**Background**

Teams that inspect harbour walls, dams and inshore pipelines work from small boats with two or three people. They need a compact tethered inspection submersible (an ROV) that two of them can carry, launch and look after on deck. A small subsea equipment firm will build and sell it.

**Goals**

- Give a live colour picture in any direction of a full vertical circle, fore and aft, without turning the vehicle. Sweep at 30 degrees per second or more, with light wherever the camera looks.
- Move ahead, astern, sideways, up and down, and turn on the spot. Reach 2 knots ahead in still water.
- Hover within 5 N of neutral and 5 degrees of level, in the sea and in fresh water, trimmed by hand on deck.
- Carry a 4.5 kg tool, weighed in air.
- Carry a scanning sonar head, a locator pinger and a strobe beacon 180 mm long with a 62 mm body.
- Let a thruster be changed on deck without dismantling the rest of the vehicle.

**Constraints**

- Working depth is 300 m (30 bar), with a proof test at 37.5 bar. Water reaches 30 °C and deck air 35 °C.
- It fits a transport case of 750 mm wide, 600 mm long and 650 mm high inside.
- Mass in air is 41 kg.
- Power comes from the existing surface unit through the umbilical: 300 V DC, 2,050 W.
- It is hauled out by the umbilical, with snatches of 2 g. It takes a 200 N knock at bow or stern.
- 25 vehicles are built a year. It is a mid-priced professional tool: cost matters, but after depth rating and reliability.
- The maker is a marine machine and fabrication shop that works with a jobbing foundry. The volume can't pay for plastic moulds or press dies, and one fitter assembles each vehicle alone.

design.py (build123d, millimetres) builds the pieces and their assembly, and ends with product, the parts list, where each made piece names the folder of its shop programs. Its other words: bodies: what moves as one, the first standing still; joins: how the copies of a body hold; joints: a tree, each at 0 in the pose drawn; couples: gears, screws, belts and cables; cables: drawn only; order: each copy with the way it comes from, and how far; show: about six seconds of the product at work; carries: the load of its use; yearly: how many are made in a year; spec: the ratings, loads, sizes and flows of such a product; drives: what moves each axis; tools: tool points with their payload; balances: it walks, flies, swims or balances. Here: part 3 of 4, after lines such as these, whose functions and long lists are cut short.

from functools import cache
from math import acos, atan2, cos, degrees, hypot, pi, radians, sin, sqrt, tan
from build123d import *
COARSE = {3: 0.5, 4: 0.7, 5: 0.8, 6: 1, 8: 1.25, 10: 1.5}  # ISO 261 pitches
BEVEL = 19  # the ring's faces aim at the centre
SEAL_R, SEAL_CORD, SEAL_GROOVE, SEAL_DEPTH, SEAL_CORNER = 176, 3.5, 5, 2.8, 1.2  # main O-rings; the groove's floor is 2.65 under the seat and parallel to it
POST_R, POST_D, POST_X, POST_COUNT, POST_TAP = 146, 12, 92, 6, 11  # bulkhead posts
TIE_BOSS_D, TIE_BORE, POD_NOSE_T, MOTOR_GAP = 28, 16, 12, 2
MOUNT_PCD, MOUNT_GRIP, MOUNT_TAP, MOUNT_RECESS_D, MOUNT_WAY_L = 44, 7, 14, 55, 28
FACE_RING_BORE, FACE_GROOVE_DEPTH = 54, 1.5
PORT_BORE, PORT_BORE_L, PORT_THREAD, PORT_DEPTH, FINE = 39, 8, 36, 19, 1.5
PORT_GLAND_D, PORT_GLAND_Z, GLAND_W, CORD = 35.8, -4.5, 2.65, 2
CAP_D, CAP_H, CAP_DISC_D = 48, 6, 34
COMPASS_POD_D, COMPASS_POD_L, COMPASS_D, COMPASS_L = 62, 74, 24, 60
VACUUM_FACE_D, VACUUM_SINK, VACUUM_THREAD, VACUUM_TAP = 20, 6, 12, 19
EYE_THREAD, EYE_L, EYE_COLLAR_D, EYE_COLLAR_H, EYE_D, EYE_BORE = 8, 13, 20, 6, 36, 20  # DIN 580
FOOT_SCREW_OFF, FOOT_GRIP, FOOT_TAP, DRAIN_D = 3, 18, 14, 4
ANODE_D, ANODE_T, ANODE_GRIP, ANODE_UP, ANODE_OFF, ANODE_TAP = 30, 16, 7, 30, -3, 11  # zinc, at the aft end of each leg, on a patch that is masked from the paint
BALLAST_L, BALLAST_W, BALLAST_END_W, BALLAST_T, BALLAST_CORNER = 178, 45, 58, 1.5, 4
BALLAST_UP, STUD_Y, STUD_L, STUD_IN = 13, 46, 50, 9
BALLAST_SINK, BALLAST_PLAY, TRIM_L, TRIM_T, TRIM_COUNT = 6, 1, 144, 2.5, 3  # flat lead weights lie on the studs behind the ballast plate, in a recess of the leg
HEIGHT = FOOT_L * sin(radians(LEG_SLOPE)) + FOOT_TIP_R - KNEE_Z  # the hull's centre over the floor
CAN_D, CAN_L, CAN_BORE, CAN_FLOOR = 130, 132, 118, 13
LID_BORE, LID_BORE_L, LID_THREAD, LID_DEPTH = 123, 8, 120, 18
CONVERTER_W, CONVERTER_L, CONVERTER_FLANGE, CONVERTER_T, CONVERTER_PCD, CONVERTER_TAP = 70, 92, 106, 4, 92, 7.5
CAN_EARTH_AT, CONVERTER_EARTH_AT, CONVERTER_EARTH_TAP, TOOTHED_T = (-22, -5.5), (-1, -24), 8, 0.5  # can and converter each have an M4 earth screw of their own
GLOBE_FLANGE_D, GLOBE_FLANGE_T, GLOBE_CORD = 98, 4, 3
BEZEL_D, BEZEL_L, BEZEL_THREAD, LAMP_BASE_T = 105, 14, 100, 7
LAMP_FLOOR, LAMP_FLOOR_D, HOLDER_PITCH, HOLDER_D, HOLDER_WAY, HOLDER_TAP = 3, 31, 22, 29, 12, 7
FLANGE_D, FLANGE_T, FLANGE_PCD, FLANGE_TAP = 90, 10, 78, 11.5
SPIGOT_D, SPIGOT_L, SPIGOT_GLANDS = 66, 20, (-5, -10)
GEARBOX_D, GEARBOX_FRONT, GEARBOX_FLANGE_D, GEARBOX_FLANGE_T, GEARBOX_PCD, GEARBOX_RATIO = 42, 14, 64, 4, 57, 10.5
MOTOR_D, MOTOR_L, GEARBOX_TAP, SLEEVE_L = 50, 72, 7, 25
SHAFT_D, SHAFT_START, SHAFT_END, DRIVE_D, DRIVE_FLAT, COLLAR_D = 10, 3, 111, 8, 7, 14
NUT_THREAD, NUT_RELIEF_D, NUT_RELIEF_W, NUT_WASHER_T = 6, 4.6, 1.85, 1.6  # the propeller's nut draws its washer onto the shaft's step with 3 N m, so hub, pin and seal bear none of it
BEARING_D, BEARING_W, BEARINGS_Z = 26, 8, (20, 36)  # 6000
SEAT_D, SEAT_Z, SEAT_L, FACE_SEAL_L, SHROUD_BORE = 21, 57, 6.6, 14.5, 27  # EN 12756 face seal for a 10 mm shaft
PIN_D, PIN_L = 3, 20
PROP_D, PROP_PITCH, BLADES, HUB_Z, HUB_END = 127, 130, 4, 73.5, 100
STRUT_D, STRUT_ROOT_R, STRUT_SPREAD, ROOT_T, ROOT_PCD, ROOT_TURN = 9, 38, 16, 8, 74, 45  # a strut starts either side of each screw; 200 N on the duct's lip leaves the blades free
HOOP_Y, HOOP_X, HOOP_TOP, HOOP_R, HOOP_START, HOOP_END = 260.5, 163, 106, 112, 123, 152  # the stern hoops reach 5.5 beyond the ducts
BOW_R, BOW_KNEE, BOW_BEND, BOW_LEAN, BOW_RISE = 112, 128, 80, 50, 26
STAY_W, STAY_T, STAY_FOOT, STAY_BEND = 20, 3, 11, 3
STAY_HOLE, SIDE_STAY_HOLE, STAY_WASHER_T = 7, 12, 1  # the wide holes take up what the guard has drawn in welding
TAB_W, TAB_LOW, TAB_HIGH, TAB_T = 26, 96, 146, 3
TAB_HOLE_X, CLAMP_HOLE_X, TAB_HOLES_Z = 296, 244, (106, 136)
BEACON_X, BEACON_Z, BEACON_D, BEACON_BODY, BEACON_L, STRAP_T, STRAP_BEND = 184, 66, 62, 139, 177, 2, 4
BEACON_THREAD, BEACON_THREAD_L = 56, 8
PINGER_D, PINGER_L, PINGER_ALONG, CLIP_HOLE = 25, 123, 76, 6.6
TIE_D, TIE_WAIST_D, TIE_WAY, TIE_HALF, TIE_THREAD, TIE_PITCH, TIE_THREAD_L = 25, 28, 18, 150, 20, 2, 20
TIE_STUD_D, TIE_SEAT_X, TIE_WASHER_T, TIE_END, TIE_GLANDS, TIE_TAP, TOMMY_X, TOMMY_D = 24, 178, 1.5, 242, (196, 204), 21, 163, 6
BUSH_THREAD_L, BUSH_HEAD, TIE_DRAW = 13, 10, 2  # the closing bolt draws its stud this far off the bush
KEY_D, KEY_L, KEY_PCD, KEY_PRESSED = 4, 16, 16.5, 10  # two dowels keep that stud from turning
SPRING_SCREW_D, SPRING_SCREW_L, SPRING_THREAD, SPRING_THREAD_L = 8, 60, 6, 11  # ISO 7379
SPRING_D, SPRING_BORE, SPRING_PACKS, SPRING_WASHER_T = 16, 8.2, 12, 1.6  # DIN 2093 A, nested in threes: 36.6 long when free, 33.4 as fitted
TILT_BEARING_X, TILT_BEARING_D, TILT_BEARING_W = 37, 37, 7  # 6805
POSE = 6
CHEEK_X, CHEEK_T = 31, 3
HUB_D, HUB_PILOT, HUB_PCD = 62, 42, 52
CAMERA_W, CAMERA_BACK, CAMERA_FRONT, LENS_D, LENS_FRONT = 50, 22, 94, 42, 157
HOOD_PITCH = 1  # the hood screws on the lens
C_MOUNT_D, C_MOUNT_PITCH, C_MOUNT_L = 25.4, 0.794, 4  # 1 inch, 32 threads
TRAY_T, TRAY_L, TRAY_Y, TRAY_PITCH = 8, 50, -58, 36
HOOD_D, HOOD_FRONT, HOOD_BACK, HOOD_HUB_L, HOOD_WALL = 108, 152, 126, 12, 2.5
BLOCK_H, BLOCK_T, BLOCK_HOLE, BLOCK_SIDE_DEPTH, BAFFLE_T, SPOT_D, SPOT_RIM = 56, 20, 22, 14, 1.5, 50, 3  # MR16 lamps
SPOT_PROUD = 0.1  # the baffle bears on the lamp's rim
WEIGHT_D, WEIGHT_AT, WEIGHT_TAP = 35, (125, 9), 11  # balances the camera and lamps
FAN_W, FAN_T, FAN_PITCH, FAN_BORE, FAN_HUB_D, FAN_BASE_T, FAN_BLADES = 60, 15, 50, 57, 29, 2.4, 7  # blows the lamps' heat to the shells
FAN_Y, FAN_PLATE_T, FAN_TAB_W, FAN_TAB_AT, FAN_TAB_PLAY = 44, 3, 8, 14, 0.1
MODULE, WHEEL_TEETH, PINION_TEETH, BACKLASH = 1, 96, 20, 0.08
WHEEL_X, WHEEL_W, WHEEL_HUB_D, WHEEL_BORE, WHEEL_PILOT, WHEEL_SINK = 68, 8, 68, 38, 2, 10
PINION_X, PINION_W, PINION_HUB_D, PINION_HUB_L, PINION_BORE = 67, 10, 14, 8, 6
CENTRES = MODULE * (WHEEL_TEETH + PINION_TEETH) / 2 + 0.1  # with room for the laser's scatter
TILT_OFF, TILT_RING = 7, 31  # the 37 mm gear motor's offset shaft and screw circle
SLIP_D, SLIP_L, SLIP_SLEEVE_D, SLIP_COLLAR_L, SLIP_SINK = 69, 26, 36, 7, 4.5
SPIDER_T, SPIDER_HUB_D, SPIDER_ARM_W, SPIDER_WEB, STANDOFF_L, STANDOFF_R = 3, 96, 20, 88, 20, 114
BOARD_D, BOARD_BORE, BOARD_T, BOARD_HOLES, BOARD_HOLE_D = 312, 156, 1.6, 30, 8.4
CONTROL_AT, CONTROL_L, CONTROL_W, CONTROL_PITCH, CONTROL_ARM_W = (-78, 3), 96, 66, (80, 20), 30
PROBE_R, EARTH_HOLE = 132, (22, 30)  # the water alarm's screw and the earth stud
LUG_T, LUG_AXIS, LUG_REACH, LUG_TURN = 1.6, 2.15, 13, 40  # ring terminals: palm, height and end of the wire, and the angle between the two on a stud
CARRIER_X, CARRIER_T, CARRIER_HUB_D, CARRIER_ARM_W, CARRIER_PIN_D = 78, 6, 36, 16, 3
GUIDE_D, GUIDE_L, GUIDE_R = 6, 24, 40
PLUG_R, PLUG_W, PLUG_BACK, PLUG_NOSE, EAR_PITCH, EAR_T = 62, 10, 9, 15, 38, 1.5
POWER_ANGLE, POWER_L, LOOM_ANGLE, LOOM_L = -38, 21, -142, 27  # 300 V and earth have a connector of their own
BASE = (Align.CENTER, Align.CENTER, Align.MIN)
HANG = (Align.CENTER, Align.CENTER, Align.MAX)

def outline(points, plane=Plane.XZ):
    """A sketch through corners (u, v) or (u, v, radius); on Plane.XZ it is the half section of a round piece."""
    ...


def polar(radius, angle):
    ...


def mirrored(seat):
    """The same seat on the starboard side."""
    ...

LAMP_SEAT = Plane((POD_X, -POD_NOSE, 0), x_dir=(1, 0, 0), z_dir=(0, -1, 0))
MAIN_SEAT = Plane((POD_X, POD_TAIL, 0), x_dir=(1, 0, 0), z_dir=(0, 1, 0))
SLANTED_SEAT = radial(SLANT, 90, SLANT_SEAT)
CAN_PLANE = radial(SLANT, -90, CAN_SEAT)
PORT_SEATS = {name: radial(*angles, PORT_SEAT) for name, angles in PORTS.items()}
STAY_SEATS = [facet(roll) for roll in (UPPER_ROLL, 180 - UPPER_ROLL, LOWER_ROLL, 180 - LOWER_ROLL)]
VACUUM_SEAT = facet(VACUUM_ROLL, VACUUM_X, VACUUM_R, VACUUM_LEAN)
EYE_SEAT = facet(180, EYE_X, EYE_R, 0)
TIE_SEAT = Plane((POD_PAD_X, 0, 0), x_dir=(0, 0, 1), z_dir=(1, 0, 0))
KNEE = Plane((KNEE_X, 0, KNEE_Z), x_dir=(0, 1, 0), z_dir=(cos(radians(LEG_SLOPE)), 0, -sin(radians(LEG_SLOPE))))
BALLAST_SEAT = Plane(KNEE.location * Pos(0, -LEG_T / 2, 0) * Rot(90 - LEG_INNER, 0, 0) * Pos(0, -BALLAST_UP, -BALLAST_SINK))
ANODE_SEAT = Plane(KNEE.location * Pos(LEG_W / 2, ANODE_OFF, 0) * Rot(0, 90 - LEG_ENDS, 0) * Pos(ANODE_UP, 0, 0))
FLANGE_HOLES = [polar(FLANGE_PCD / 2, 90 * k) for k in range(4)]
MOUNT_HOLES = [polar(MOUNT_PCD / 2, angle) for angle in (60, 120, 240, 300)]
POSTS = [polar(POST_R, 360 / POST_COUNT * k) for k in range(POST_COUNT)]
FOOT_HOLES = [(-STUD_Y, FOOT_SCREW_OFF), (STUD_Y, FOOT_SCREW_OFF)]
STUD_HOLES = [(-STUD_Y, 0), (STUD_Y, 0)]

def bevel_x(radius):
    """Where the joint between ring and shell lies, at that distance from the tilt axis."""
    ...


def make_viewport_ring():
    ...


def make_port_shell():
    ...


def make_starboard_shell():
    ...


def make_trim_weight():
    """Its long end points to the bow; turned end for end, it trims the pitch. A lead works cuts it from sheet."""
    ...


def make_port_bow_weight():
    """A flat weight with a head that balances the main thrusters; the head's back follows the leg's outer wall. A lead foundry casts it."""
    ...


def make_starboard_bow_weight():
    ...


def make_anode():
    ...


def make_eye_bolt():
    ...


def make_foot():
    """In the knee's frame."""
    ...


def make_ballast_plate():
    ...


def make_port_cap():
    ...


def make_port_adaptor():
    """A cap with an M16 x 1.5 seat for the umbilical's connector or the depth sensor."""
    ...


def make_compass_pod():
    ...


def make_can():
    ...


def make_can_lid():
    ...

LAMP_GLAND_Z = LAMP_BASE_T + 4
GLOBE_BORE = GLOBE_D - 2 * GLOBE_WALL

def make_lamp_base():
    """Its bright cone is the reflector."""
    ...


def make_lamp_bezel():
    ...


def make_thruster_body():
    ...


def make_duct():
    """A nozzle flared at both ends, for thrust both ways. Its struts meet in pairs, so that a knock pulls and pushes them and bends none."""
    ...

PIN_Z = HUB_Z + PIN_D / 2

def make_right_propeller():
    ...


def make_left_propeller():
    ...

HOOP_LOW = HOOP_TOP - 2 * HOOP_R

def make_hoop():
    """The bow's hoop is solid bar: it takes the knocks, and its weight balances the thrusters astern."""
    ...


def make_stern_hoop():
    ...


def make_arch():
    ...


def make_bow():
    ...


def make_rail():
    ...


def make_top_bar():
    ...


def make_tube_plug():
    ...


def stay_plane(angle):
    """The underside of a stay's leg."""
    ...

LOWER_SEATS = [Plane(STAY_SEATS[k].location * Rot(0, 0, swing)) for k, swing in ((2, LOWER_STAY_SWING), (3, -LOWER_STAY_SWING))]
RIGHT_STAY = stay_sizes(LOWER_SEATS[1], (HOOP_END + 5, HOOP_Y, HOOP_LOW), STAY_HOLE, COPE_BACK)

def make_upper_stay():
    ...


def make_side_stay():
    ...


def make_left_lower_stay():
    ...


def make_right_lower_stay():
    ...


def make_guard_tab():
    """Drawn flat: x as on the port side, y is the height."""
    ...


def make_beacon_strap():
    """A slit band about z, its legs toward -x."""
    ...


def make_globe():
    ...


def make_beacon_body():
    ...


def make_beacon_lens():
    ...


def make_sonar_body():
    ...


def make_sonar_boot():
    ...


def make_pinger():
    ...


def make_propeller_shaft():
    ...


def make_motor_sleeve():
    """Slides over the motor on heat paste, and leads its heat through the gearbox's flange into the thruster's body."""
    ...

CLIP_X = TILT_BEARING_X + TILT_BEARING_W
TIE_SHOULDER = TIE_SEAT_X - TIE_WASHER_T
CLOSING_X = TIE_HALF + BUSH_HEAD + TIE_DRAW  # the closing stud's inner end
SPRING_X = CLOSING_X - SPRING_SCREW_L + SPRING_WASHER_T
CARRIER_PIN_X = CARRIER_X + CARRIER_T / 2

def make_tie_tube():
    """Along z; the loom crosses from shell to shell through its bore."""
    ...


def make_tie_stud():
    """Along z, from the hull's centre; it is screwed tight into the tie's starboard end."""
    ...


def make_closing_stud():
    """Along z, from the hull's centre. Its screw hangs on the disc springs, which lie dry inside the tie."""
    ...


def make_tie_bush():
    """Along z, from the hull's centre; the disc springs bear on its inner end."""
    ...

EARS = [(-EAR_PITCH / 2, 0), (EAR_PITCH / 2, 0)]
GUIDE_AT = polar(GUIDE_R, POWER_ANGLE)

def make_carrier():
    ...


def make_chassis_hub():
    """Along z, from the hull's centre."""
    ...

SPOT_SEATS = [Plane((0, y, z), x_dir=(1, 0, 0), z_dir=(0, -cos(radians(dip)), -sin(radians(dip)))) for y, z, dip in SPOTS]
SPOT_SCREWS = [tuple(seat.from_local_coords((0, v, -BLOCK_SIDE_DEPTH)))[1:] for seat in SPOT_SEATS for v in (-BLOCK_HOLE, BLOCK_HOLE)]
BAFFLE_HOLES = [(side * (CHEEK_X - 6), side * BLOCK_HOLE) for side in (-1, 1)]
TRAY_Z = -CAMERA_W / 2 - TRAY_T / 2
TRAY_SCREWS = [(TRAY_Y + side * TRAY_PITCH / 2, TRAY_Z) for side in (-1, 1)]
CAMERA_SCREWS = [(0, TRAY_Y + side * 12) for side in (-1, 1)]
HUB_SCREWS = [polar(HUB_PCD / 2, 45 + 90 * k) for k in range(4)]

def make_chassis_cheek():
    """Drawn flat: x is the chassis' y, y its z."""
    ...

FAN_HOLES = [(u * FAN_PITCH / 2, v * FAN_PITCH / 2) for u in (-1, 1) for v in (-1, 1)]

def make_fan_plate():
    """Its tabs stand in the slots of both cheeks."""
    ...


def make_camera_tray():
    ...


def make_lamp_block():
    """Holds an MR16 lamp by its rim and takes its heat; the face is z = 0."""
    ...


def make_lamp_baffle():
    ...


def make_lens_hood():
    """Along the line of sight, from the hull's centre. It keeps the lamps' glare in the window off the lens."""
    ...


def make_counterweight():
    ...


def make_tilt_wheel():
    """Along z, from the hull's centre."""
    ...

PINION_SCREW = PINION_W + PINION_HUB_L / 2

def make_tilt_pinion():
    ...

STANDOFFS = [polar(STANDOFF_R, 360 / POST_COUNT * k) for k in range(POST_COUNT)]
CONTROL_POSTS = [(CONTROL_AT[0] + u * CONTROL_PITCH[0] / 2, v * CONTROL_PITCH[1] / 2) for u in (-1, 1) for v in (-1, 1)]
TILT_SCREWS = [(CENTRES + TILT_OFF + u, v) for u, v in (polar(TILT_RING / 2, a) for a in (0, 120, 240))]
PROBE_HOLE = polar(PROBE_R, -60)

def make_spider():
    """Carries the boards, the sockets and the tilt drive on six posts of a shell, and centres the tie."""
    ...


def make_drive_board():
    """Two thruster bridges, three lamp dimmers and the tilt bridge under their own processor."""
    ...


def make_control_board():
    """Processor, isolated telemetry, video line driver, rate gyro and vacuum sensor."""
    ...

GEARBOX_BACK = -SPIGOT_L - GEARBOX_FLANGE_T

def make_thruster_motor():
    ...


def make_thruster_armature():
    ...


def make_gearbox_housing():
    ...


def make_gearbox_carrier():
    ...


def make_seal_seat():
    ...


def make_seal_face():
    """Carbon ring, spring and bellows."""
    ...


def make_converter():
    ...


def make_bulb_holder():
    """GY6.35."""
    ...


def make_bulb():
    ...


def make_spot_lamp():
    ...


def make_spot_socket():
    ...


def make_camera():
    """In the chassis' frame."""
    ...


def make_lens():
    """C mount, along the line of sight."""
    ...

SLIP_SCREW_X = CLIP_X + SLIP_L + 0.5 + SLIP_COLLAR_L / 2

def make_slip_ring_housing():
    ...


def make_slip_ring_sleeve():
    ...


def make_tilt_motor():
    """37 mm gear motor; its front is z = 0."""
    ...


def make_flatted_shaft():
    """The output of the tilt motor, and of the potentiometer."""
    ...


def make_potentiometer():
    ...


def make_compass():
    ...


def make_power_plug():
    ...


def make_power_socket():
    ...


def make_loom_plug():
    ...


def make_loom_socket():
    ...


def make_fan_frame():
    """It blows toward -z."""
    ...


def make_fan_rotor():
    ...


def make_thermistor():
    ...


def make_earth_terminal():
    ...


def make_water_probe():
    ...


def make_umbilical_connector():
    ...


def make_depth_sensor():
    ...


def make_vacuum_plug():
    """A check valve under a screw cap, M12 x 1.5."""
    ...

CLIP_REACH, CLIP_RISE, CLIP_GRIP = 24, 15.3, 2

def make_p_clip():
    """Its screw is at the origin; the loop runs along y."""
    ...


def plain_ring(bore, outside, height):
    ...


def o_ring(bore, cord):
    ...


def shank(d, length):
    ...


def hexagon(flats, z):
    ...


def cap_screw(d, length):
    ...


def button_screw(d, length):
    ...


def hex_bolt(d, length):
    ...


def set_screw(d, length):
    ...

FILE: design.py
@cache
def nut(d, flats, high, collar=0):
    with BuildPart() as piece:
        extrude(hexagon(flats, 0), high)
        if collar:
            Cylinder(0.45 * flats, high + collar, align=BASE)
        Cylinder(d / 2, high + collar, align=BASE, mode=Mode.SUBTRACT)
    return piece.part


def make_wing_nut():
    with BuildPart() as piece:
        Cone(5, 4, 6.5, align=BASE)
        extrude(outline([(-4.5, 2.3), (4.5, 2.3), (12.5, 8, 2), (12.5, 13, 2), (8.5, 13), (3, 6.5), (-3, 6.5), (-8.5, 13), (-12.5, 13, 2), (-12.5, 8, 2)]), 1, both=True)
        Cylinder(2.5, 13, align=BASE, mode=Mode.SUBTRACT)
    return piece.part


def make_ballast_stud():
    with BuildPart() as stud:
        revolve(outline([*shank(5, STUD_L), (0, 0)]), Axis.Z)
    return stud.part


@cache
def dowel(d, length):
    with BuildPart() as pin:
        Cylinder(d / 2, length, align=BASE)
        chamfer(pin.edges().filter_by(GeomType.CIRCLE), d / 10)
    return pin.part


def make_spring_screw():
    with BuildPart() as screw:
        neck, top = SPRING_THREAD / 2 - 0.7, SPRING_SCREW_L + 5.5
        revolve(outline([*shank(SPRING_THREAD, SPRING_THREAD_L)[:3], (SPRING_THREAD / 2, -2.6), (neck, -2.6), (neck, 0), (SPRING_SCREW_D / 2 - 0.01, 0),
                         (SPRING_SCREW_D / 2 - 0.01, SPRING_SCREW_L), (6.5, SPRING_SCREW_L), (6.5, top - 0.5), (6, top), (0, top)]), Axis.Z)
        extrude(hexagon(4, top - 3.3), 4, mode=Mode.SUBTRACT)
    return screw.part


def pillar(flats, length, stud, tapped):
    """M3 at both ends."""
    with BuildPart() as piece:
        extrude(hexagon(flats, 0), length)
        Cylinder(1.5, stud, align=HANG)
        with Locations((0, 0, length)):
            Cylinder(1.5, tapped, align=HANG, mode=Mode.SUBTRACT)
    return piece.part


def make_disc_springs():
    """Packs face each other in turn; the stack's ends bear by their outer edges."""
    with BuildPart() as stack:
        pack, cone, rim, bore = (TIE_HALF - BUSH_THREAD_L - SPRING_X) / SPRING_PACKS, 0.1, SPRING_D / 2, SPRING_BORE / 2
        vee = lambda edge, tip, k: [(edge, k * pack - cone), (tip, k * pack), (edge, k * pack + cone)]
        outer = [(rim, 0), *(p for k in range(1, SPRING_PACKS, 2) for p in vee(rim, rim - 1, k)), (rim, SPRING_PACKS * pack)]
        inner = [(bore, cone), *(p for k in range(2, SPRING_PACKS, 2) for p in vee(bore, bore + 1, k)), (bore, SPRING_PACKS * pack - cone)]
        revolve(outline(outer + inner[::-1]), Axis.Z)
    return stack.part

def circlip(groove, free_edge, lug, gap):
    """Sprung into its groove; the gap is at -y."""
    eye = (groove + lug) / 4
    with BuildPart() as clip:
        with BuildSketch():
            Circle(max(groove, free_edge) / 2)
            Circle(min(groove, free_edge) / 2, mode=Mode.SUBTRACT)
            with Locations(*((side * (gap / 2 + 2), -sqrt(eye**2 - (gap / 2 + 2) ** 2)) for side in (-1, 1))):
                Circle(abs(groove - lug) / 4 - 0.05)
                Circle(1, mode=Mode.SUBTRACT)
            Rectangle(gap, groove, align=(Align.CENTER, Align.MAX), mode=Mode.SUBTRACT)
        extrude(amount=1.2)
    return clip.part


# Where things stand. In each pair the port one comes first.

HULL = Pos(0, 0, HEIGHT)
SIDES = [HULL, HULL * Rot(0, 0, 180)]


def both(seat):
    return [HULL * seat.location, HULL * mirrored(seat).location]


def turned(seat):
    return [side * seat.location for side in SIDES]


def on(places, spots, z=0.0, flip=False):
    """Each of spots, at height z, on each of places; flipped for what goes in from below."""
    return [place * Pos(u, v, z) * Rot(180 * flip, 0, 0) for place in places for u, v in spots]


def circle(diameter, count, start=0):
    return [polar(diameter / 2, start + 360 / count * k) for k in range(count)]


MIDDLE = [(0, 0)]
THRUSTERS = both(MAIN_SEAT) + both(SLANTED_SEAT)
THRUSTER_NAMES = ["port main", "starboard main", "port slanted", "starboard slanted"]
RIGHT_HANDED, LEFT_HANDED = (0, 3), (1, 2)
CANS, LAMPS, KNEES, BALLASTS = both(CAN_PLANE), both(LAMP_SEAT), turned(KNEE), turned(BALLAST_SEAT)
CAPS = [*both(PORT_SEATS["bow upper"]), both(PORT_SEATS["aft lower"])[0], both(PORT_SEATS["bow lower"])[1]]
ADAPTORS = both(PORT_SEATS["aft upper"])
COMPASS_PORT, SONAR_PORT, VACUUM_PORT = both(PORT_SEATS["bow lower"])[0], both(PORT_SEATS["aft lower"])[1], both(VACUUM_SEAT)[1]
STEMS, MOUNTS = [*CAPS, *ADAPTORS, COMPASS_PORT, SONAR_PORT], CANS + LAMPS
ANODES, EYES = both(ANODE_SEAT), both(EYE_SEAT)
TRIM_STACK = (1 + TRIM_COUNT) * TRIM_T
TRIMS = [BALLASTS[k] * Pos(0, 0, (1 + k + layer) * TRIM_T) * Rot(0, 180 * k, 0) for k in (0, 1) for layer in range(TRIM_COUNT)]
OUTBOARD = turned(Plane((0, 0, 0), x_dir=(0, 1, 0), z_dir=(1, 0, 0)))  # z along the tilt axis, y up
HULL_RING_R = SEAL_R - SEAL_GROOVE / 2 + SEAL_CORD / 2  # stretched by 1.5%, it clings to its groove's inner wall
HULL_RING_X = bevel_x(HULL_RING_R) + SEAL_DEPTH - SEAL_CORD / 2 / cos(radians(BEVEL))
SPIDER_X = POST_X - SPIDER_T
BOARD_X = SPIDER_X - STANDOFF_L - BOARD_T
CONTROL_X = POST_X + STANDOFF_L
CONTROL = OUTBOARD[0] * Pos(*CONTROL_AT, CONTROL_X + BOARD_T) * Rot(0, 180, 0)
TIE_PADS = turned(TIE_SEAT)
UPPER_STAYS = [side * seat.location for side in SIDES for seat in STAY_SEATS[:2]]
LEFT_STAYS, RIGHT_STAYS = turned(LOWER_SEATS[0]), turned(LOWER_SEATS[1])
HOOPS, STERN_HOOPS = ([Pos(0, y, 0) * side for side in SIDES] for y in (-HOOP_Y, HOOP_Y))
STAYS = UPPER_STAYS + LEFT_STAYS + RIGHT_STAYS
TABS = [side * Pos(0, y + TAB_T / 2, 0) * Rot(90, 0, 0) for side, y in zip(SIDES, (-BOW_R, BOW_R))]
BEACON = HULL * Pos(-BEACON_X, -BOW_R, 0)
STRAP_FRONT = HULL * Pos(0, -BOW_R - TAB_T / 2 - STRAP_T, 0) * Rot(90, 0, 0)
STRAP_HOLES = [[(-x, z) for z in TAB_HOLES_Z] for x in (TAB_HOLE_X, CLAMP_HOLE_X)]
CLIP_FACE = Plane(RIGHT_STAYS[0] * stay_plane(RIGHT_STAY[0]).location * Pos(Vector(*RIGHT_STAY[1:3]).normalized() * PINGER_ALONG) * Pos(0, 0, STAY_T))
CLIP = Plane(CLIP_FACE.origin, x_dir=Vector(0, 0, 1).cross(CLIP_FACE.z_dir), z_dir=CLIP_FACE.z_dir).location
PINGER = CLIP * Pos(-CLIP_REACH, 20 - PINGER_L, CLIP_RISE) * Rot(-90, 0, 0)

CHASSIS = HULL * Rot(-POSE, 0, 0)
CHEEKS = [CHASSIS * Plane.YZ.offset(x).location for x in (CHEEK_X, -CHEEK_X - CHEEK_T)]
HUBS = [CHASSIS * Plane((0, 0, 0), x_dir=(0, side, 0), z_dir=(side, 0, 0)).location for side in (1, -1)]
SIGHT = CHASSIS * Rot(90, 0, 0)
BLOCKS = [CHASSIS * seat.location for seat in SPOT_SEATS]
FAN = CHASSIS * Pos(0, FAN_Y, 0) * Rot(-90, 0, 0)
THERMISTOR = CHASSIS * Pos(-18, TRAY_Y, TRAY_Z - TRAY_T / 2) * Rot(180, 0, 90)
TILT_MOTOR = OUTBOARD[1] * Plane((CENTRES, 0, POST_X), x_dir=(0, -1, 0), z_dir=(0, 0, -1)).location
POT = OUTBOARD[1] * Plane((-CENTRES, 0, POST_X), x_dir=(0, -1, 0), z_dir=(0, 0, -1)).location
MESH_TURN = -POSE * WHEEL_TEETH / PINION_TEETH + 180 / PINION_TEETH  # sets a pinion's teeth in the wheel's gaps
TILT_SHAFTS = [place * Rot(0, 0, -MESH_TURN) for place in (TILT_MOTOR, POT)]
PINIONS = [place * Pos(0, 0, POST_X - PINION_X) * Rot(0, 180, 0) for place in TILT_SHAFTS]
POWERS, LOOMS = ([side * Pos(*polar(PLUG_R, angle), SPIDER_X) * Rot(0, 0, angle - 90) * Rot(180, 0, 0) for side in OUTBOARD] for angle in (POWER_ANGLE, LOOM_ANGLE))
PLUG_Z = SPIDER_X - CARRIER_X
BONDS = [*on(CANS, [CAN_EARTH_AT], MOUNT_GRIP), *(place * Rot(0, 0, 90) for place in on(CANS, [CONVERTER_EARTH_AT], CAN_FLOOR + CONVERTER_L))]
LUGS = [*on(BONDS, MIDDLE, TOOTHED_T), *(place * Rot(0, 0, -tier * LUG_TURN) for tier in (0, 1) for place in on(OUTBOARD, [EARTH_HOLE], SPIDER_X - tier * LUG_T, True))]
PROBE = OUTBOARD[1] * Pos(*PROBE_HOLE, POST_X) * Rot(0, 0, -135)


def through_cheeks(spots, inward=True):
    """Screws through both cheeks, their heads outside or inside."""
    return on(CHEEKS[:1], spots, CHEEK_T * inward, not inward) + on(CHEEKS[1:], spots, CHEEK_T * (not inward), inward)


def copies(places, piece):
    return [place * piece for place in places]


if __name__ == "__main__":
    assembly = Compound(children=[
        HULL * make_port_shell(),  # Port shell-1
        HULL * make_starboard_shell(),  # Starboard shell-1
        OUTBOARD[0] * make_viewport_ring(),  # Viewport ring-1
        *copies(on(OUTBOARD, MIDDLE, HULL_RING_X), o_ring(2 * HULL_RING_R - SEAL_CORD, SEAL_CORD)),  # Hull O-ring
        *copies(KNEES, make_foot()),  # Foot
        *copies(on(KNEES, FOOT_HOLES, FOOT_GRIP), plain_ring(6.4, 12, 1.6)),  # Foot washer
        *copies(on(KNEES, FOOT_HOLES, FOOT_GRIP + 1.6), cap_screw(6, 30)),  # Foot screw
        *copies(TRIMS, make_trim_weight()),  # Trim weight
        BALLASTS[0] * make_port_bow_weight(),  # Port bow weight-1
        BALLASTS[1] * make_starboard_bow_weight(),  # Starboard bow weight-1
        *copies(ANODES, make_anode()),  # Anode
        *copies(on(ANODES, MIDDLE, ANODE_GRIP), cap_screw(5, 16)),  # Anode screw
        *copies(EYES, make_eye_bolt()),  # Eye bolt
        *copies(on(BALLASTS, MIDDLE, TRIM_STACK), make_ballast_plate()),  # Ballast plate
        *copies(on(BALLASTS, STUD_HOLES, STUD_L - STUD_IN), make_ballast_stud()),  # Ballast stud
        *copies(on(BALLASTS, STUD_HOLES, TRIM_STACK + BALLAST_T), plain_ring(5.3, 10, 0.5)),  # Wave washer
        *copies(on(BALLASTS, STUD_HOLES, TRIM_STACK + BALLAST_T + 0.5), make_wing_nut()),  # Wing nut
        *copies(on(STEMS, MIDDLE, PORT_GLAND_Z), o_ring(PORT_GLAND_D, CORD)),  # Port O-ring
        *copies(CAPS, make_port_cap()),  # Port cap
        *copies(ADAPTORS, make_port_adaptor()),  # Port adaptor
        *copies(on(ADAPTORS, MIDDLE, CAP_H), plain_ring(16.7, 24, 1.5)),  # Fitting seal
        ADAPTORS[0] * Pos(0, 0, CAP_H + 1.5) * make_umbilical_connector(),  # Umbilical connector-1
        ADAPTORS[1] * Pos(0, 0, CAP_H + 1.5) * make_depth_sensor(),  # Depth sensor-1
        COMPASS_PORT * make_compass_pod(),  # Compass pod-1
        COMPASS_PORT * Pos(0, 0, COMPASS_L) * make_compass(),  # Compass-1
        SONAR_PORT * make_sonar_body(),  # Sonar body-1
        SONAR_PORT * make_sonar_boot(),  # Sonar boot-1
        VACUUM_PORT * plain_ring(12.7, 18, 1.5),  # Vacuum seal-1
        VACUUM_PORT * Pos(0, 0, 1.5) * make_vacuum_plug(),  # Vacuum plug-1
        *copies(on(MOUNTS, MIDDLE, CORD / 2 - FACE_GROOVE_DEPTH), o_ring(FACE_RING_BORE, CORD)),  # Mount O-ring
        *copies(on(MOUNTS, MOUNT_HOLES, MOUNT_GRIP), cap_screw(5, 16)),  # Mount screw
        *copies(CANS, make_can()),  # Can
        *copies(on(CANS, MIDDLE, CAN_L), make_can_lid()),  # Can lid
        *copies(on(CANS, MIDDLE, CAN_L + PORT_GLAND_Z), o_ring(LID_BORE - 3.2, CORD)),  # Lid O-ring
        *copies(on(CANS, MIDDLE, CAN_FLOOR), make_converter()),  # Converter
        *copies(on(CANS, circle(CONVERTER_PCD, 4), CAN_FLOOR + CONVERTER_T), cap_screw(4, 10)),  # Converter screw
        *copies(BONDS, plain_ring(4.3, 8, TOOTHED_T)),  # Toothed washer
        *copies(on(BONDS, MIDDLE, TOOTHED_T + LUG_T), button_screw(4, 8)),  # Bonding screw
        *copies(LAMPS, make_lamp_base()),  # Lamp base
        *copies(LAMPS, make_lamp_bezel()),  # Lamp bezel
        *copies(LAMPS, make_globe()),  # Globe
        *copies(on(LAMPS, MIDDLE, LAMP_GLAND_Z), o_ring(GLOBE_BORE - 1.6 * GLOBE_CORD, GLOBE_CORD)),  # Globe O-ring
        *copies(on(LAMPS, MIDDLE, LAMP_FLOOR), make_bulb_holder()),  # Bulb holder
        *copies(on(LAMPS, circle(HOLDER_PITCH, 2), LAMP_FLOOR + 2.5), cap_screw(3, 8)),  # Holder screw
        *copies(on(LAMPS, MIDDLE, LAMP_FLOOR), make_bulb()),  # Bulb
        *copies(THRUSTERS, make_thruster_body()),  # Thruster body
        *copies([t * Pos(0, 0, z) for t in THRUSTERS for z in SPIGOT_GLANDS], o_ring(SPIGOT_D - 3.2, CORD)),  # Thruster O-ring
        *copies(on(THRUSTERS, FLANGE_HOLES, FLANGE_T), cap_screw(5, 20)),  # Flange screw
        *copies(THRUSTERS, make_propeller_shaft()),  # Propeller shaft
        *copies([t * Pos(0, 0, z) for t in THRUSTERS for z in BEARINGS_Z], plain_ring(SHAFT_D, 15.1, BEARING_W)),  # Shaft bearing inner
        *copies([t * Pos(0, 0, z) for t in THRUSTERS for z in BEARINGS_Z], plain_ring(15.2, BEARING_D, BEARING_W)),  # Shaft bearing outer
        *copies(on(THRUSTERS, MIDDLE, BEARINGS_Z[0] - 1.2), circlip(27.2, 22.4, 17.8, 5.3)),  # Bore circlip
        *copies(THRUSTERS, make_thruster_motor()),  # Thruster motor
        *copies(THRUSTERS, make_thruster_armature()),  # Thruster armature
        *copies(THRUSTERS, make_gearbox_housing()),  # Gearbox housing
        *copies(THRUSTERS, make_gearbox_carrier()),  # Gearbox carrier
        *copies(on(THRUSTERS, MIDDLE, GEARBOX_BACK - SLEEVE_L), make_motor_sleeve()),  # Motor sleeve
        *copies(on(THRUSTERS, circle(GEARBOX_PCD, 4, 45), GEARBOX_BACK - SLEEVE_L, True), cap_screw(3, 35)),  # Gearbox screw
        *copies(on(THRUSTERS, MIDDLE, SEAT_Z - SEAT_L), make_seal_seat()),  # Seal seat
        *copies(on(THRUSTERS, MIDDLE, SEAT_Z), make_seal_face()),  # Seal face
        *copies(on(THRUSTERS, MIDDLE, HUB_Z - 2), plain_ring(10.5, 20, 2)),  # Seal washer
        *copies([t * Pos(-PIN_L / 2, 0, PIN_Z) * Rot(0, 90, 0) for t in THRUSTERS], dowel(PIN_D, PIN_L)),  # Drive pin
        *copies([THRUSTERS[k] for k in RIGHT_HANDED], make_right_propeller()),  # Right propeller
        *copies([THRUSTERS[k] for k in LEFT_HANDED], make_left_propeller()),  # Left propeller
        *copies(on(THRUSTERS, MIDDLE, HUB_END), plain_ring(6.4, 18, NUT_WASHER_T)),  # Propeller washer
        *copies(on(THRUSTERS, MIDDLE, HUB_END + NUT_WASHER_T), nut(NUT_THREAD, 10, 5.2, 1.8)),  # Propeller nut
        *copies(THRUSTERS, make_duct()),  # Duct
        *copies(on(THRUSTERS, circle(ROOT_PCD, 4, ROOT_TURN), FLANGE_T + ROOT_T), plain_ring(4.3, 9, 0.8)),  # Duct washer
        *copies(on(THRUSTERS, circle(ROOT_PCD, 4, ROOT_TURN), FLANGE_T + ROOT_T + 0.8), cap_screw(4, 16)),  # Duct screw
        OUTBOARD[0] * Rot(0, 0, -90) * make_tie_tube(),  # Tie tube-1
        OUTBOARD[1] * make_tie_stud(),  # Tie stud-1
        OUTBOARD[0] * make_closing_stud(),  # Closing stud-1
        OUTBOARD[0] * make_tie_bush(),  # Tie bush-1
        *copies(on(OUTBOARD[:1], circle(KEY_PCD, 2), CLOSING_X + KEY_PRESSED - KEY_L), dowel(KEY_D, KEY_L)),  # Stud dowel
        OUTBOARD[0] * Pos(0, 0, SPRING_X) * make_disc_springs(),  # Disc springs-1
        OUTBOARD[0] * Pos(0, 0, SPRING_X - SPRING_WASHER_T) * plain_ring(8.4, 16, SPRING_WASHER_T),  # Spring washer-1
        OUTBOARD[0] * Pos(0, 0, CLOSING_X) * Rot(180, 0, 0) * make_spring_screw(),  # Spring screw-1
        *copies([side * Pos(0, 0, x) for side in OUTBOARD for x in TIE_GLANDS], o_ring(TIE_BORE - 3.2, CORD)),  # Tie O-ring
        *copies(on(OUTBOARD, MIDDLE, TIE_SHOULDER), plain_ring(16.1, 22, TIE_WASHER_T)),  # Tie washer
        *copies(on(TIE_PADS, MIDDLE, STAY_T), plain_ring(10.5, 20, 2)),  # Tie bolt washer
        TIE_PADS[1] * Pos(0, 0, STAY_T + 2) * hex_bolt(10, 25),  # Tie bolt-1
        TIE_PADS[0] * Pos(0, 0, STAY_T + 2) * hex_bolt(10, 25),  # Closing bolt-1
        *copies(on(OUTBOARD, MIDDLE, CARRIER_X), make_carrier()),  # Carrier
        *copies([side * Pos(-CARRIER_HUB_D / 2, 0, CARRIER_PIN_X) * Rot(0, 90, 0) for side in OUTBOARD], dowel(CARRIER_PIN_D, CARRIER_HUB_D)),  # Carrier pin
        *copies(on(OUTBOARD, [GUIDE_AT], CARRIER_X), dowel(GUIDE_D, GUIDE_L)),  # Guide dowel
        *copies(on(POWERS, MIDDLE, PLUG_Z), make_power_plug()),  # Power plug
        *copies(on(LOOMS, MIDDLE, PLUG_Z), make_loom_plug()),  # Loom plug
        *copies(on(POWERS + LOOMS, EARS, PLUG_Z + EAR_T), button_screw(3, 6)),  # Plug screw
        *copies(on(OUTBOARD, MIDDLE, TILT_BEARING_X), plain_ring(TIE_D, 28.8, TILT_BEARING_W)),  # Tilt bearing inner
        *copies(on(OUTBOARD, MIDDLE, TILT_BEARING_X), plain_ring(28.9, TILT_BEARING_D, TILT_BEARING_W)),  # Tilt bearing outer
        *copies(on(OUTBOARD, MIDDLE, CLIP_X), circlip(23.9, 28.7, 32.7, 4.2)),  # Shaft circlip
        *copies(CHEEKS, make_chassis_cheek()),  # Chassis cheek
        *copies(HUBS, make_chassis_hub()),  # Chassis hub
        *copies(through_cheeks(HUB_SCREWS, False), cap_screw(4, 10)),  # Hub screw
        CHASSIS * make_camera_tray(),  # Camera tray-1
        CHASSIS * make_camera(),  # Camera-1
        SIGHT * make_lens(),  # Lens-1
        SIGHT * make_lens_hood(),  # Lens hood-1
        *copies(on([CHASSIS], CAMERA_SCREWS, TRAY_Z - TRAY_T / 2, True), cap_screw(4, 12)),  # Camera screw
        *copies(BLOCKS, make_lamp_block()),  # Lamp block
        *copies(on(BLOCKS, MIDDLE, SPOT_PROUD), make_lamp_baffle()),  # Lamp baffle
        *copies(on(BLOCKS, MIDDLE, SPOT_PROUD), make_spot_lamp()),  # Spot lamp
        *copies(on(BLOCKS, MIDDLE, SPOT_PROUD), make_spot_socket()),  # Spot socket
        *copies(on(BLOCKS, BAFFLE_HOLES, SPOT_PROUD + BAFFLE_T), cap_screw(3, 8)),  # Baffle screw
        *copies(through_cheeks(SPOT_SCREWS + TRAY_SCREWS), cap_screw(3, 10)),  # Cheek screw
        CHEEKS[0] * Pos(*WEIGHT_AT, -CHEEK_X) * make_counterweight(),  # Counterweight-1
        *copies(through_cheeks([WEIGHT_AT]), cap_screw(5, 12)),  # Weight screw
        FAN * Pos(0, 0, -FAN_PLATE_T) * make_fan_plate(),  # Fan plate-1
        FAN * make_fan_frame(),  # Fan frame-1
        FAN * make_fan_rotor(),  # Fan rotor-1
        *copies(on([FAN], FAN_HOLES, FAN_T), cap_screw(4, 20)),  # Fan screw
        THERMISTOR * make_thermistor(),  # Thermistor-1
        HUBS[1] * make_tilt_wheel(),  # Tilt wheel-1
        *copies(on(HUBS[1:], circle(HUB_PCD, 4), WHEEL_X + WHEEL_W - WHEEL_SINK), plain_ring(4.3, 9, 0.8)),  # Wheel washer
        *copies(on(HUBS[1:], circle(HUB_PCD, 4), WHEEL_X + WHEEL_W - WHEEL_SINK + 0.8), cap_screw(4, 30)),  # Wheel screw
        HUBS[0] * make_slip_ring_housing(),  # Slip ring housing-1
        OUTBOARD[0] * make_slip_ring_sleeve(),  # Slip ring sleeve-1
        *copies(on(HUBS[:1], circle(HUB_PCD, 2), CLIP_X + SLIP_L - SLIP_SINK), cap_screw(4, 30)),  # Slip ring screw
        OUTBOARD[0] * Pos(0, TIE_D / 2 - 0.04 + 6, SLIP_SCREW_X) * Rot(-90, 0, 0) * set_screw(3, 6),  # Sleeve screw-1
        *copies(on(OUTBOARD, MIDDLE, SPIDER_X), make_spider()),  # Spider
        *copies(on(OUTBOARD, POSTS, SPIDER_X, True), cap_screw(4, 12)),  # Spider screw
        *copies(on(OUTBOARD, STANDOFFS, SPIDER_X, True) + on(OUTBOARD[:1], CONTROL_POSTS, POST_X), pillar(5.5, STANDOFF_L, 6, 7)),  # Standoff
        *copies(POWERS, make_power_socket()),  # Power socket
        *copies(LOOMS, make_loom_socket()),  # Loom socket
        *copies(on(POWERS + LOOMS, EARS, EAR_T), button_screw(3, 6)),  # Socket screw
        *copies(on(OUTBOARD, [EARTH_HOLE], POST_X), cap_screw(4, 14)),  # Earth screw
        *copies(LUGS, make_earth_terminal()),  # Earth terminal
        *copies(on(OUTBOARD, [EARTH_HOLE], SPIDER_X - 2 * LUG_T, True), nut(4, 7, 3.2, 1.8)),  # Earth nut
        *copies(on(OUTBOARD, MIDDLE, BOARD_X), make_drive_board()),  # Drive board
        CONTROL * make_control_board(),  # Control board-1
        *copies(on(OUTBOARD, STANDOFFS, BOARD_X, True) + on(OUTBOARD[:1], CONTROL_POSTS, CONTROL_X + BOARD_T), cap_screw(3, 6)),  # Board screw
        TILT_MOTOR * make_tilt_motor(),  # Tilt motor-1
        TILT_SHAFTS[0] * make_flatted_shaft(),  # Tilt motor shaft-1
        *copies(on(OUTBOARD[1:], TILT_SCREWS, SPIDER_X, True), cap_screw(3, 6)),  # Tilt motor screw
        POT * make_potentiometer(),  # Potentiometer-1
        TILT_SHAFTS[1] * make_flatted_shaft(),  # Potentiometer shaft-1
        POT * Pos(0, 0, SPIDER_T) * nut(10, 12, 2),  # Potentiometer nut-1
        *copies(PINIONS, make_tilt_pinion()),  # Tilt pinion
        *copies([p * Pos(0, PINION_BORE / 2 - 0.5 + 4, PINION_SCREW) * Rot(-90, 0, 0) for p in PINIONS], set_screw(3, 4)),  # Pinion screw
        PROBE * make_water_probe(),  # Water probe-1
        PROBE * Pos(0, 0, 3) * cap_screw(3, 6),  # Probe screw-1
        *copies(HOOPS, make_hoop()),  # Hoop
        *copies(STERN_HOOPS, make_stern_hoop()),  # Stern hoop
        *copies([h * Pos(x, 0, z) * Rot(0, -90, 0) for h in STERN_HOOPS for x, z in ((HOOP_START, HOOP_TOP), (HOOP_END, HOOP_LOW))], make_tube_plug()),  # Tube plug
        *copies(SIDES, make_arch()),  # Arch
        *copies(SIDES, make_bow()),  # Bow
        *copies(SIDES, make_rail()),  # Rail
        *copies(SIDES, make_top_bar()),  # Top bar
        *copies(TABS, make_guard_tab()),  # Guard tab
        *copies(UPPER_STAYS, make_upper_stay()),  # Upper stay
        *copies(TIE_PADS, make_side_stay()),  # Side stay
        *copies(LEFT_STAYS, make_left_lower_stay()),  # Left lower stay
        *copies(RIGHT_STAYS, make_right_lower_stay()),  # Right lower stay
        *copies(on(STAYS, MIDDLE, STAY_T), plain_ring(5.3, 15, STAY_WASHER_T)),  # Stay washer
        *copies(on(STAYS, MIDDLE, STAY_T + STAY_WASHER_T), hex_bolt(5, 12)),  # Stay bolt
        BEACON * Pos(0, 0, TAB_LOW) * make_beacon_strap(),  # Beacon strap-1
        BEACON * Pos(0, 0, BEACON_Z) * make_beacon_body(),  # Beacon body-1
        BEACON * Pos(0, 0, BEACON_Z) * make_beacon_lens(),  # Beacon lens-1
        *copies(on([STRAP_FRONT], STRAP_HOLES[0] + STRAP_HOLES[1]), button_screw(4, 12)),  # Strap screw

        *copies(on([STRAP_FRONT], STRAP_HOLES[0], -STRAP_T - TAB_T, True) + on([STRAP_FRONT], STRAP_HOLES[1], -2 * STRAP_T - TAB_T, True), nut(4, 7, 3.2, 1.8)),  # Strap nut
        CLIP * make_p_clip(),  # Pinger clip-1
        PINGER * make_pinger(),  # Pinger-1
        CLIP * Pos(0, 0, -STAY_T) * Rot(180, 0, 0) * hex_bolt(6, 16),  # Clip bolt-1
        CLIP * Pos(0, 0, CLIP_GRIP) * nut(6, 10, 5.2, 1.8),  # Clip nut-1
    ])


def named(piece, *numbers):
    return [f"{piece}-{n}" for n in numbers]


def share(piece, k, count):
    """The k-th set of count copies."""
    return named(piece, *range(k * count + 1, k * count + count + 1))


def way(place, sign=1, local=(0, 0, 1)):
    return [round(sign * v, 5) for v in (place * Pos(*local)).position - place.position]


def spot(place, local=(0, 0, 0)):
    return [round(v, 3) for v in (place * Pos(*local)).position]


def thread(male, d, pitch, start, end, place=Location()):
    return {"male": male, "d": d, "pitch": pitch, "from": spot(place, start), "to": spot(place, end)}


def made(name, material, finish, *threads):
    return {name: {"folder": name.lower().replace(" ", "_"), "material": material, "finish": finish, **({"threads": list(threads)} if threads else {})}}


def unit(name, sold_as, material, finish, grams, *threads, **more):
    return {name: {"bought": sold_as, "material": material, "finish": finish, "grams": grams, **({"threads": list(threads)} if threads else {}), **more}}


def stock(kinds, material="stainless steel 316", finish="stainless steel"):
    return {name: {"bought": size, "material": material, "finish": finish} for name, size in kinds.items()}


def shell_threads(flip):
    ports = [thread(False, PORT_THREAD, FINE, (0, 0, -PORT_BORE_L), (0, 0, -PORT_DEPTH), flip(seat).location) for seat in PORT_SEATS.values()]
    return ports + [thread(False, 5, 0.8, (u, v, 0), (u, v, -STUD_IN - 1.5), flip(BALLAST_SEAT).location) for u, v in STUD_HOLES]


CAST, ALU, SHEET, STEEL, POM = "aluminium A356", "aluminium 6061-T6", "aluminium 5052-H32", "stainless steel 316", "acetal (POM)"
YELLOW, ANODISED, BLACK, POLISHED = "#f7b515 paint", "black anodised", "black plastic", "polished stainless steel"
STEM = thread(True, PORT_THREAD, FINE, (0, 0, -10.5), (0, 0, 1 - PORT_DEPTH))
FITTING = thread(True, 16, FINE, (0, 0, -1), (0, 0, -22))
THRUSTER_DRIVE = "planetary gearbox 10.5:1 with brushed DC motor 24 V 380 W, 19000 rpm"
FACE_SEAL = "balanced mechanical face seal 10 mm, carbon on ceramic, 35 bar running, 37.5 bar at standstill"
SLIP_RING = "through-bore slip ring 25 mm, 8 x 5 A and video"
GEAR_MOTOR = "gear motor 37 mm, 24 V, 35 rpm, 0.7 N m"
TEN_TURN = "wirewound potentiometer 22 mm, 10 turns, 10k"
SONAR, STROBE = "scanning sonar head 24 V 5 W, 300 m", "xenon strobe beacon with its own cells, 300 m"
AXIAL_FAN = "axial fan 60 x 60 x 15, 12 V, 28 m3/h"

PIECES = {
    **made("Port shell", CAST, YELLOW, *shell_threads(lambda seat: seat)),
    **made("Starboard shell", CAST, YELLOW, *shell_threads(mirrored)),
    **made("Viewport ring", "acrylic", "clear"),
    **made("Foot", "PA12", BLACK),
    **made("Ballast plate", STEEL, POLISHED),
    **made("Port cap", ALU, ANODISED, STEM),
    **made("Port adaptor", ALU, ANODISED, STEM),
    **made("Compass pod", ALU, ANODISED, STEM),
    **made("Can", ALU, ANODISED, thread(False, LID_THREAD, FINE, (0, 0, CAN_L - LID_BORE_L - 1.5), (0, 0, CAN_L - LID_DEPTH))),
    **made("Can lid", ALU, ANODISED, thread(True, LID_THREAD, FINE, (0, 0, -10.5), (0, 0, -LID_DEPTH))),
    **made("Lamp base", ALU, "anodised aluminium", thread(True, BEZEL_THREAD, FINE, (0, 0, 0), (0, 0, LAMP_BASE_T))),
    **made("Lamp bezel", ALU, ANODISED, thread(False, BEZEL_THREAD, FINE, (0, 0, 0.5), (0, 0, LAMP_BASE_T + 1))),
    **made("Thruster body", ALU, ANODISED),
    **made("Motor sleeve", ALU, "aluminium"),
    **made("Propeller shaft", STEEL, "stainless steel"),
    **made("Right propeller", "PA12", BLACK),
    **made("Left propeller", "PA12", BLACK),
    **made("Duct", "PA12", BLACK),
    **made("Tie tube", ALU, "aluminium", *(thread(False, TIE_THREAD, TIE_PITCH, (0, 0, side * TIE_HALF), (0, 0, side * (TIE_HALF - TIE_THREAD_L))) for side in (-1, 1))),
    **made("Tie stud", "titanium grade 2", "titanium", thread(True, TIE_THREAD, TIE_PITCH, (0, 0, TIE_HALF - TIE_THREAD_L), (0, 0, TIE_HALF - 4))),
    **made("Closing stud", "titanium grade 2", "titanium"),
    **made("Tie bush", STEEL, "stainless steel", thread(True, TIE_THREAD, TIE_PITCH, (0, 0, TIE_HALF - BUSH_THREAD_L), (0, 0, TIE_HALF - 4))),
    **made("Carrier", SHEET, "aluminium"),
    **made("Chassis cheek", SHEET, ANODISED),
    **made("Fan plate", SHEET, "aluminium"),
    **made("Chassis hub", ALU, "aluminium"),
    **made("Camera tray", ALU, ANODISED),
    **made("Lens hood", POM, BLACK, thread(False, LENS_D, HOOD_PITCH, (0, 0, HOOD_FRONT - HOOD_HUB_L), (0, 0, HOOD_FRONT))),
    **made("Lamp block", ALU, "aluminium"),
    **made("Lamp baffle", SHEET, "aluminium"),
    **made("Counterweight", "brass C360", "brass"),
    **made("Tilt wheel", POM, "white plastic"),
    **made("Tilt pinion", "brass C360", "brass"),
    **made("Spider", SHEET, "aluminium"),
    **made("Drive board", "FR4", "#2f8f6a plastic"),
    **made("Control board", "FR4", "#2f8f6a plastic"),
    **{k: v for name in ("Hoop", "Stern hoop", "Tube plug", "Arch", "Bow", "Rail", "Top bar", "Guard tab", "Upper stay", "Side stay", "Left lower stay", "Right lower stay") for k, v in made(name, STEEL, POLISHED).items()},
    **made("Beacon strap", SHEET, "anodised aluminium"),
    **stock({"Foot screw": "ISO4762 M6x30", "Foot washer": "ISO7089 M6", "Ballast stud": "ROD M5x50", "Wing nut": "DIN315 M5", "Wave washer": "DIN137 M5", "Anode screw": "ISO4762 M5x16", "Mount screw": "ISO4762 M5x16",
             "Converter screw": "ISO4762 M4x10", "Holder screw": "ISO4762 M3x8", "Flange screw": "ISO4762 M5x20", "Gearbox screw": "ISO4762 M3x35", "Seal washer": "ISO7089 M10", "Drive pin": "ISO2338 3x20",
             "Propeller nut": "ISO7040 M6", "Duct screw": "ISO4762 M4x16", "Duct washer": "ISO7089 M4", "Wheel washer": "ISO7089 M4", "Plug screw": "ISO7380 M3x6", "Socket screw": "ISO7380 M3x6",
             "Earth screw": "ISO4762 M4x14", "Bonding screw": "ISO7380 M4x8", "Earth nut": "ISO10511 M4", "Tie bolt washer": "ISO7089 M10", "Tie bolt": "ISO4017 M10x25", "Closing bolt": "ISO4017 M10x25", "Spring washer": "ISO7089 M8",
             "Stud dowel": "ISO2338 4x16", "Carrier pin": "ISO2338 3x36", "Guide dowel": "ISO2338 6x24", "Hub screw": "ISO4762 M4x10", "Camera screw": "ISO4762 M4x12", "Baffle screw": "ISO4762 M3x8",
             "Cheek screw": "ISO4762 M3x10", "Weight screw": "ISO4762 M5x12", "Fan screw": "ISO4762 M4x20", "Wheel screw": "ISO4762 M4x30", "Slip ring screw": "ISO4762 M4x30", "Sleeve screw": "ISO4026 M3x6",
             "Spider screw": "ISO4762 M4x12", "Board screw": "ISO4762 M3x6", "Tilt motor screw": "ISO4762 M3x6", "Pinion screw": "ISO4026 M3x4", "Probe screw": "ISO4762 M3x6", "Stay bolt": "ISO4017 M5x12",
             "Strap screw": "ISO7380 M4x12", "Strap nut": "ISO10511 M4", "Clip bolt": "ISO4017 M6x16", "Clip nut": "ISO7040 M6"}),
    **stock({"Hull O-ring": "ORING 342x3.5", "Port O-ring": "ORING 35.8x2", "Mount O-ring": "ORING 54x2", "Lid O-ring": "ORING 119.8x2", "Globe O-ring": "ORING 79.2x3", "Thruster O-ring": "ORING 62.8x2",
             "Tie O-ring": "ORING 12.8x2"}, "rubber NBR", "black rubber"),
    **stock({"Shaft bearing inner": "BEARING 6000", "Shaft bearing outer": "BEARING 6000", "Tilt bearing inner": "BEARING 6805", "Tilt bearing outer": "BEARING 6805"}, "bearing steel 100Cr6", "steel"),
    **unit("Bore circlip", "bore circlip DIN 472 26 x 1.2, groove 27.2 x 1.3", "spring steel", "blackened spring steel", 1.6, flexible=True),
    **unit("Shaft circlip", "shaft circlip DIN 471 25 x 1.2, groove 23.9 x 1.3", "spring steel", "blackened spring steel", 1.8, flexible=True),
    **unit("Tie washer", "support washer DIN 988 16 x 22 x 1.5", STEEL, "stainless steel", 2),
    **unit("Disc springs", "stack of 36 disc springs DIN 2093 A, 16 x 8.2 x 0.9, twelve packs of three in series, 3000 N at 3.2 mm", "spring steel", "blackened spring steel", 38),
    **unit("Spring screw", "shoulder screw 8 x 60, M6, ISO 7379, 12.9", "alloy steel 12.9", "blackened steel", 31, thread(True, SPRING_THREAD, 1, (0, 0, -2.6), (0, 0, -SPRING_THREAD_L))),
    **unit("Stay washer", "large washer ISO7093 M5, 15 x 1", STEEL, "stainless steel", 1.2),
    **unit("Propeller washer", "large washer ISO7093 M6, 18 x 1.6", STEEL, "stainless steel", 2.8),
    **unit("Eye bolt", "eye bolt DIN580 M8, 140 kg, stainless A4", STEEL, "stainless steel", 47, thread(True, EYE_THREAD, COARSE[EYE_THREAD], (0, 0, 0), (0, 0, -EYE_L))),
    **unit("Anode", "zinc button anode 30 x 16, for an M5 screw", "zinc", "zinc", 68),
    **unit("Trim weight", "flat lead trim weight 195 g, 2.5 thick, epoxy coated", "lead", "dark grey paint", 195),
    **unit("Port bow weight", "cast lead trim weight 850 g, left-handed, epoxy coated", "lead", "dark grey paint", 850),
    **unit("Starboard bow weight", "cast lead trim weight 850 g, right-handed, epoxy coated", "lead", "dark grey paint", 850),
    **unit("Fitting seal", "bonded seal M16, 16.7 x 24 x 1.5, nitrile, 400 bar", STEEL, "stainless steel", 2),
    **unit("Vacuum seal", "bonded seal M12, 12.7 x 18 x 1.5, nitrile, 400 bar", STEEL, "stainless steel", 1.2),
    **unit("Vacuum plug", "vacuum check valve with sealing cap, M12 x 1.5, hexagon 14, 40 bar", STEEL, "stainless steel", 22, thread(True, VACUUM_THREAD, FINE, (0, 0, 0), (0, 0, -14))),
    **unit("Standoff", "brass board pillar M3 x 20, with a 6 mm stud", "brass", "brass", 4.5, thread(True, 3, 0.5, (0, 0, 0), (0, 0, -6)), thread(False, 3, 0.5, (0, 0, STANDOFF_L), (0, 0, STANDOFF_L - 7))),
    **unit("Power socket", "blind-mate panel socket, touch-proof, 3 crimp contacts, earth first, 600 V 9 A", "PBT", "orange plastic", 7),
    **unit("Power plug", "blind-mate panel plug, touch-proof, 3 crimp contacts, side entry, 600 V 9 A", "PBT", "orange plastic", 7),
    **unit("Loom socket", "blind-mate panel socket, 12 crimp contacts, 250 V 5 A", "PBT", "black plastic", 9),
    **unit("Loom plug", "blind-mate panel plug, 12 crimp contacts, side entry, 250 V 5 A", "PBT", "black plastic", 9),
    **unit("Fan frame", AXIAL_FAN, "PBT", BLACK, 24.4),
    **unit("Fan rotor", AXIAL_FAN, "PBT", "dark grey plastic", 16.8),
    **unit("Thermistor", "NTC thermistor 10k in a flat aluminium housing", "aluminium", "aluminium", 0.6),
    **unit("Earth terminal", "bare ring terminal 2.5 mm2, M4", "copper, tinned", "tin", 1.2),
    **unit("Toothed washer", "toothed lock washer DIN 6797 A, 4.3 x 8 x 0.5", STEEL, "stainless steel", 0.15),
    **unit("Umbilical connector", "subsea bulkhead connector, 10 pins, 600 V 15 A, M16 x 1.5", STEEL, "stainless steel", 130, FITTING),
    **unit("Depth sensor", "digital pressure transmitter 0 to 40 bar, resolution 0.002%, RS-485, 24 V 0.2 W, M16 x 1.5", STEEL, "stainless steel", 70, FITTING),
    **unit("Compass", "fluxgate compass module 24 x 70, 5 V, potted", "epoxy", BLACK, 45),
    **unit("Sonar body", SONAR, "aluminium", "dark grey plastic", 220, STEM),
    **unit("Sonar boot", SONAR, "polyurethane", "#8f4634 plastic", 140),
    **unit("Beacon body", STROBE, "aluminium", ANODISED, 520, thread(True, BEACON_THREAD, FINE, (0, 0, BEACON_BODY), (0, 0, BEACON_BODY + BEACON_THREAD_L))),
    **unit("Beacon lens", STROBE, "acrylic", "clear", 65, thread(False, BEACON_THREAD, FINE, (0, 0, BEACON_BODY), (0, 0, BEACON_BODY + BEACON_THREAD_L + 3))),
    **unit("Pinger", "locator pinger 37.5 kHz with its own cell", "acetal", BLACK, 110),
    **unit("Pinger clip", "rubber-lined stainless pipe clip 25 mm, long legs, M6", STEEL, "stainless steel", 18),
    **unit("Converter", "isolated DC-DC converter 300 V to 24 V, 2000 W, potted, with fuse, current limit and thermal cut-out", "aluminium", "aluminium", 1000,
           thread(False, 4, 0.7, (*CONVERTER_EARTH_AT, CONVERTER_L), (*CONVERTER_EARTH_AT, CONVERTER_L - CONVERTER_EARTH_TAP))),
    **unit("Globe", "borosilicate pressure dome 94 x 5 with flange, 60 bar", "glass", "clear", 175),
    **unit("Bulb", "halogen capsule GY6.35, 24 V 75 W", "glass", "#fff1c8 plastic", 4),
    **unit("Bulb holder", "ceramic lamp holder GY6.35", "ceramic", "white ceramic", 7),
    # The chassis lamps stand close behind the acrylic, so they are LED lamps: the light of a halogen flood, with no infrared in the beam, on a plug that no halogen has
    **unit("Spot lamp", "LED reflector lamp MR16 with coaxial plug 5.5 x 2.1, warm white flood, 900 lm, 24 V DC 10 W, PWM dimmable", "aluminium", "#ffe2a8 plastic", 40),
    **unit("Spot socket", "coaxial socket 5.5 x 2.1 with leads", "PBT", BLACK, 4),
    **unit("Thruster motor", THRUSTER_DRIVE, "steel", "zinc steel", 370),
    **unit("Thruster armature", THRUSTER_DRIVE, "steel", "copper", 220),
    **unit("Gearbox housing", THRUSTER_DRIVE, "steel", "blackened steel", 150),
    **unit("Gearbox carrier", THRUSTER_DRIVE, "steel", "steel", 100),
    **unit("Seal seat", FACE_SEAL, "ceramic", "white ceramic", 6),
    **unit("Seal face", FACE_SEAL, "carbon", "dark grey plastic", 10),
    **unit("Camera", "colour CCD camera, 470 lines, PAL, 12 V 3 W, C mount", "aluminium", "black paint", 240, *(thread(False, 4, 0.7, (x, y, -CAMERA_W / 2), (x, y, 8 - CAMERA_W / 2)) for x, y in CAMERA_SCREWS),
           thread(False, C_MOUNT_D, C_MOUNT_PITCH, (0, -CAMERA_FRONT, 0), (0, C_MOUNT_L + 2 - CAMERA_FRONT, 0))),
    **unit("Lens", "wide-angle lens 4.8 mm, C mount, M42 x 1 barrel", "aluminium", "black paint", 130, thread(True, C_MOUNT_D, C_MOUNT_PITCH, (0, 0, CAMERA_FRONT), (0, 0, CAMERA_FRONT - C_MOUNT_L)),
           thread(True, LENS_D, HOOD_PITCH, (0, 0, HOOD_FRONT - HOOD_HUB_L), (0, 0, LENS_FRONT))),
    **unit("Slip ring housing", SLIP_RING, "aluminium", "aluminium", 120),
    **unit("Slip ring sleeve", SLIP_RING, "aluminium", "aluminium", 50, thread(False, 3, 0.5, (0, TIE_D / 2, SLIP_SCREW_X), (0, SLIP_SLEEVE_D / 2 + 2, SLIP_SCREW_X))),
    **unit("Tilt motor", GEAR_MOTOR, "steel", "zinc steel", 163, *(thread(False, 3, 0.5, (u, v - TILT_OFF, 0), (u, v - TILT_OFF, -3)) for u, v in circle(TILT_RING, 6, 30))),
    **unit("Tilt motor shaft", GEAR_MOTOR, "steel", "steel", 7),
    **unit("Potentiometer", TEN_TURN, "PBT", "blue plastic", 18, thread(True, 10, 0.75, (0, 0, 0), (0, 0, 6.5))),
    **unit("Potentiometer shaft", TEN_TURN, "steel", "steel", 6),
    **unit("Potentiometer nut", "panel nut M10 x 0.75", "brass", "nickel", 1, thread(False, 10, 0.75, (0, 0, 0), (0, 0, 2))),
    **unit("Water probe", "water alarm probe, 5 V", "epoxy", "red plastic", 4),
}

PROPELLERS = ["Right propeller-1", "Left propeller-1", "Left propeller-2", "Right propeller-2"]
BODIES = {
    "hull": ["Port shell-1"],
    "camera": [*(f"{name}-1" for name in ("Camera tray", "Camera", "Lens", "Lens hood", "Counterweight", "Tilt wheel", "Slip ring housing", "Fan plate", "Fan frame", "Thermistor")),
               *(copy for name, count in {"Chassis cheek": 2, "Chassis hub": 2, "Tilt bearing outer": 2, "Hub screw": 8, "Camera screw": 2, "Lamp block": 2, "Lamp baffle": 2, "Spot lamp": 2, "Spot socket": 2,
                                          "Baffle screw": 4, "Cheek screw": 12, "Weight screw": 2, "Wheel washer": 4, "Wheel screw": 4, "Slip ring screw": 2, "Fan screw": 4}.items() for copy in share(name, 0, count))],
    "fan": ["Fan rotor-1"],
    "tilt pinion": ["Tilt motor shaft-1", "Tilt pinion-1", "Pinion screw-1"],
    "angle pinion": ["Potentiometer shaft-1", "Tilt pinion-2", "Pinion screw-2"],
}
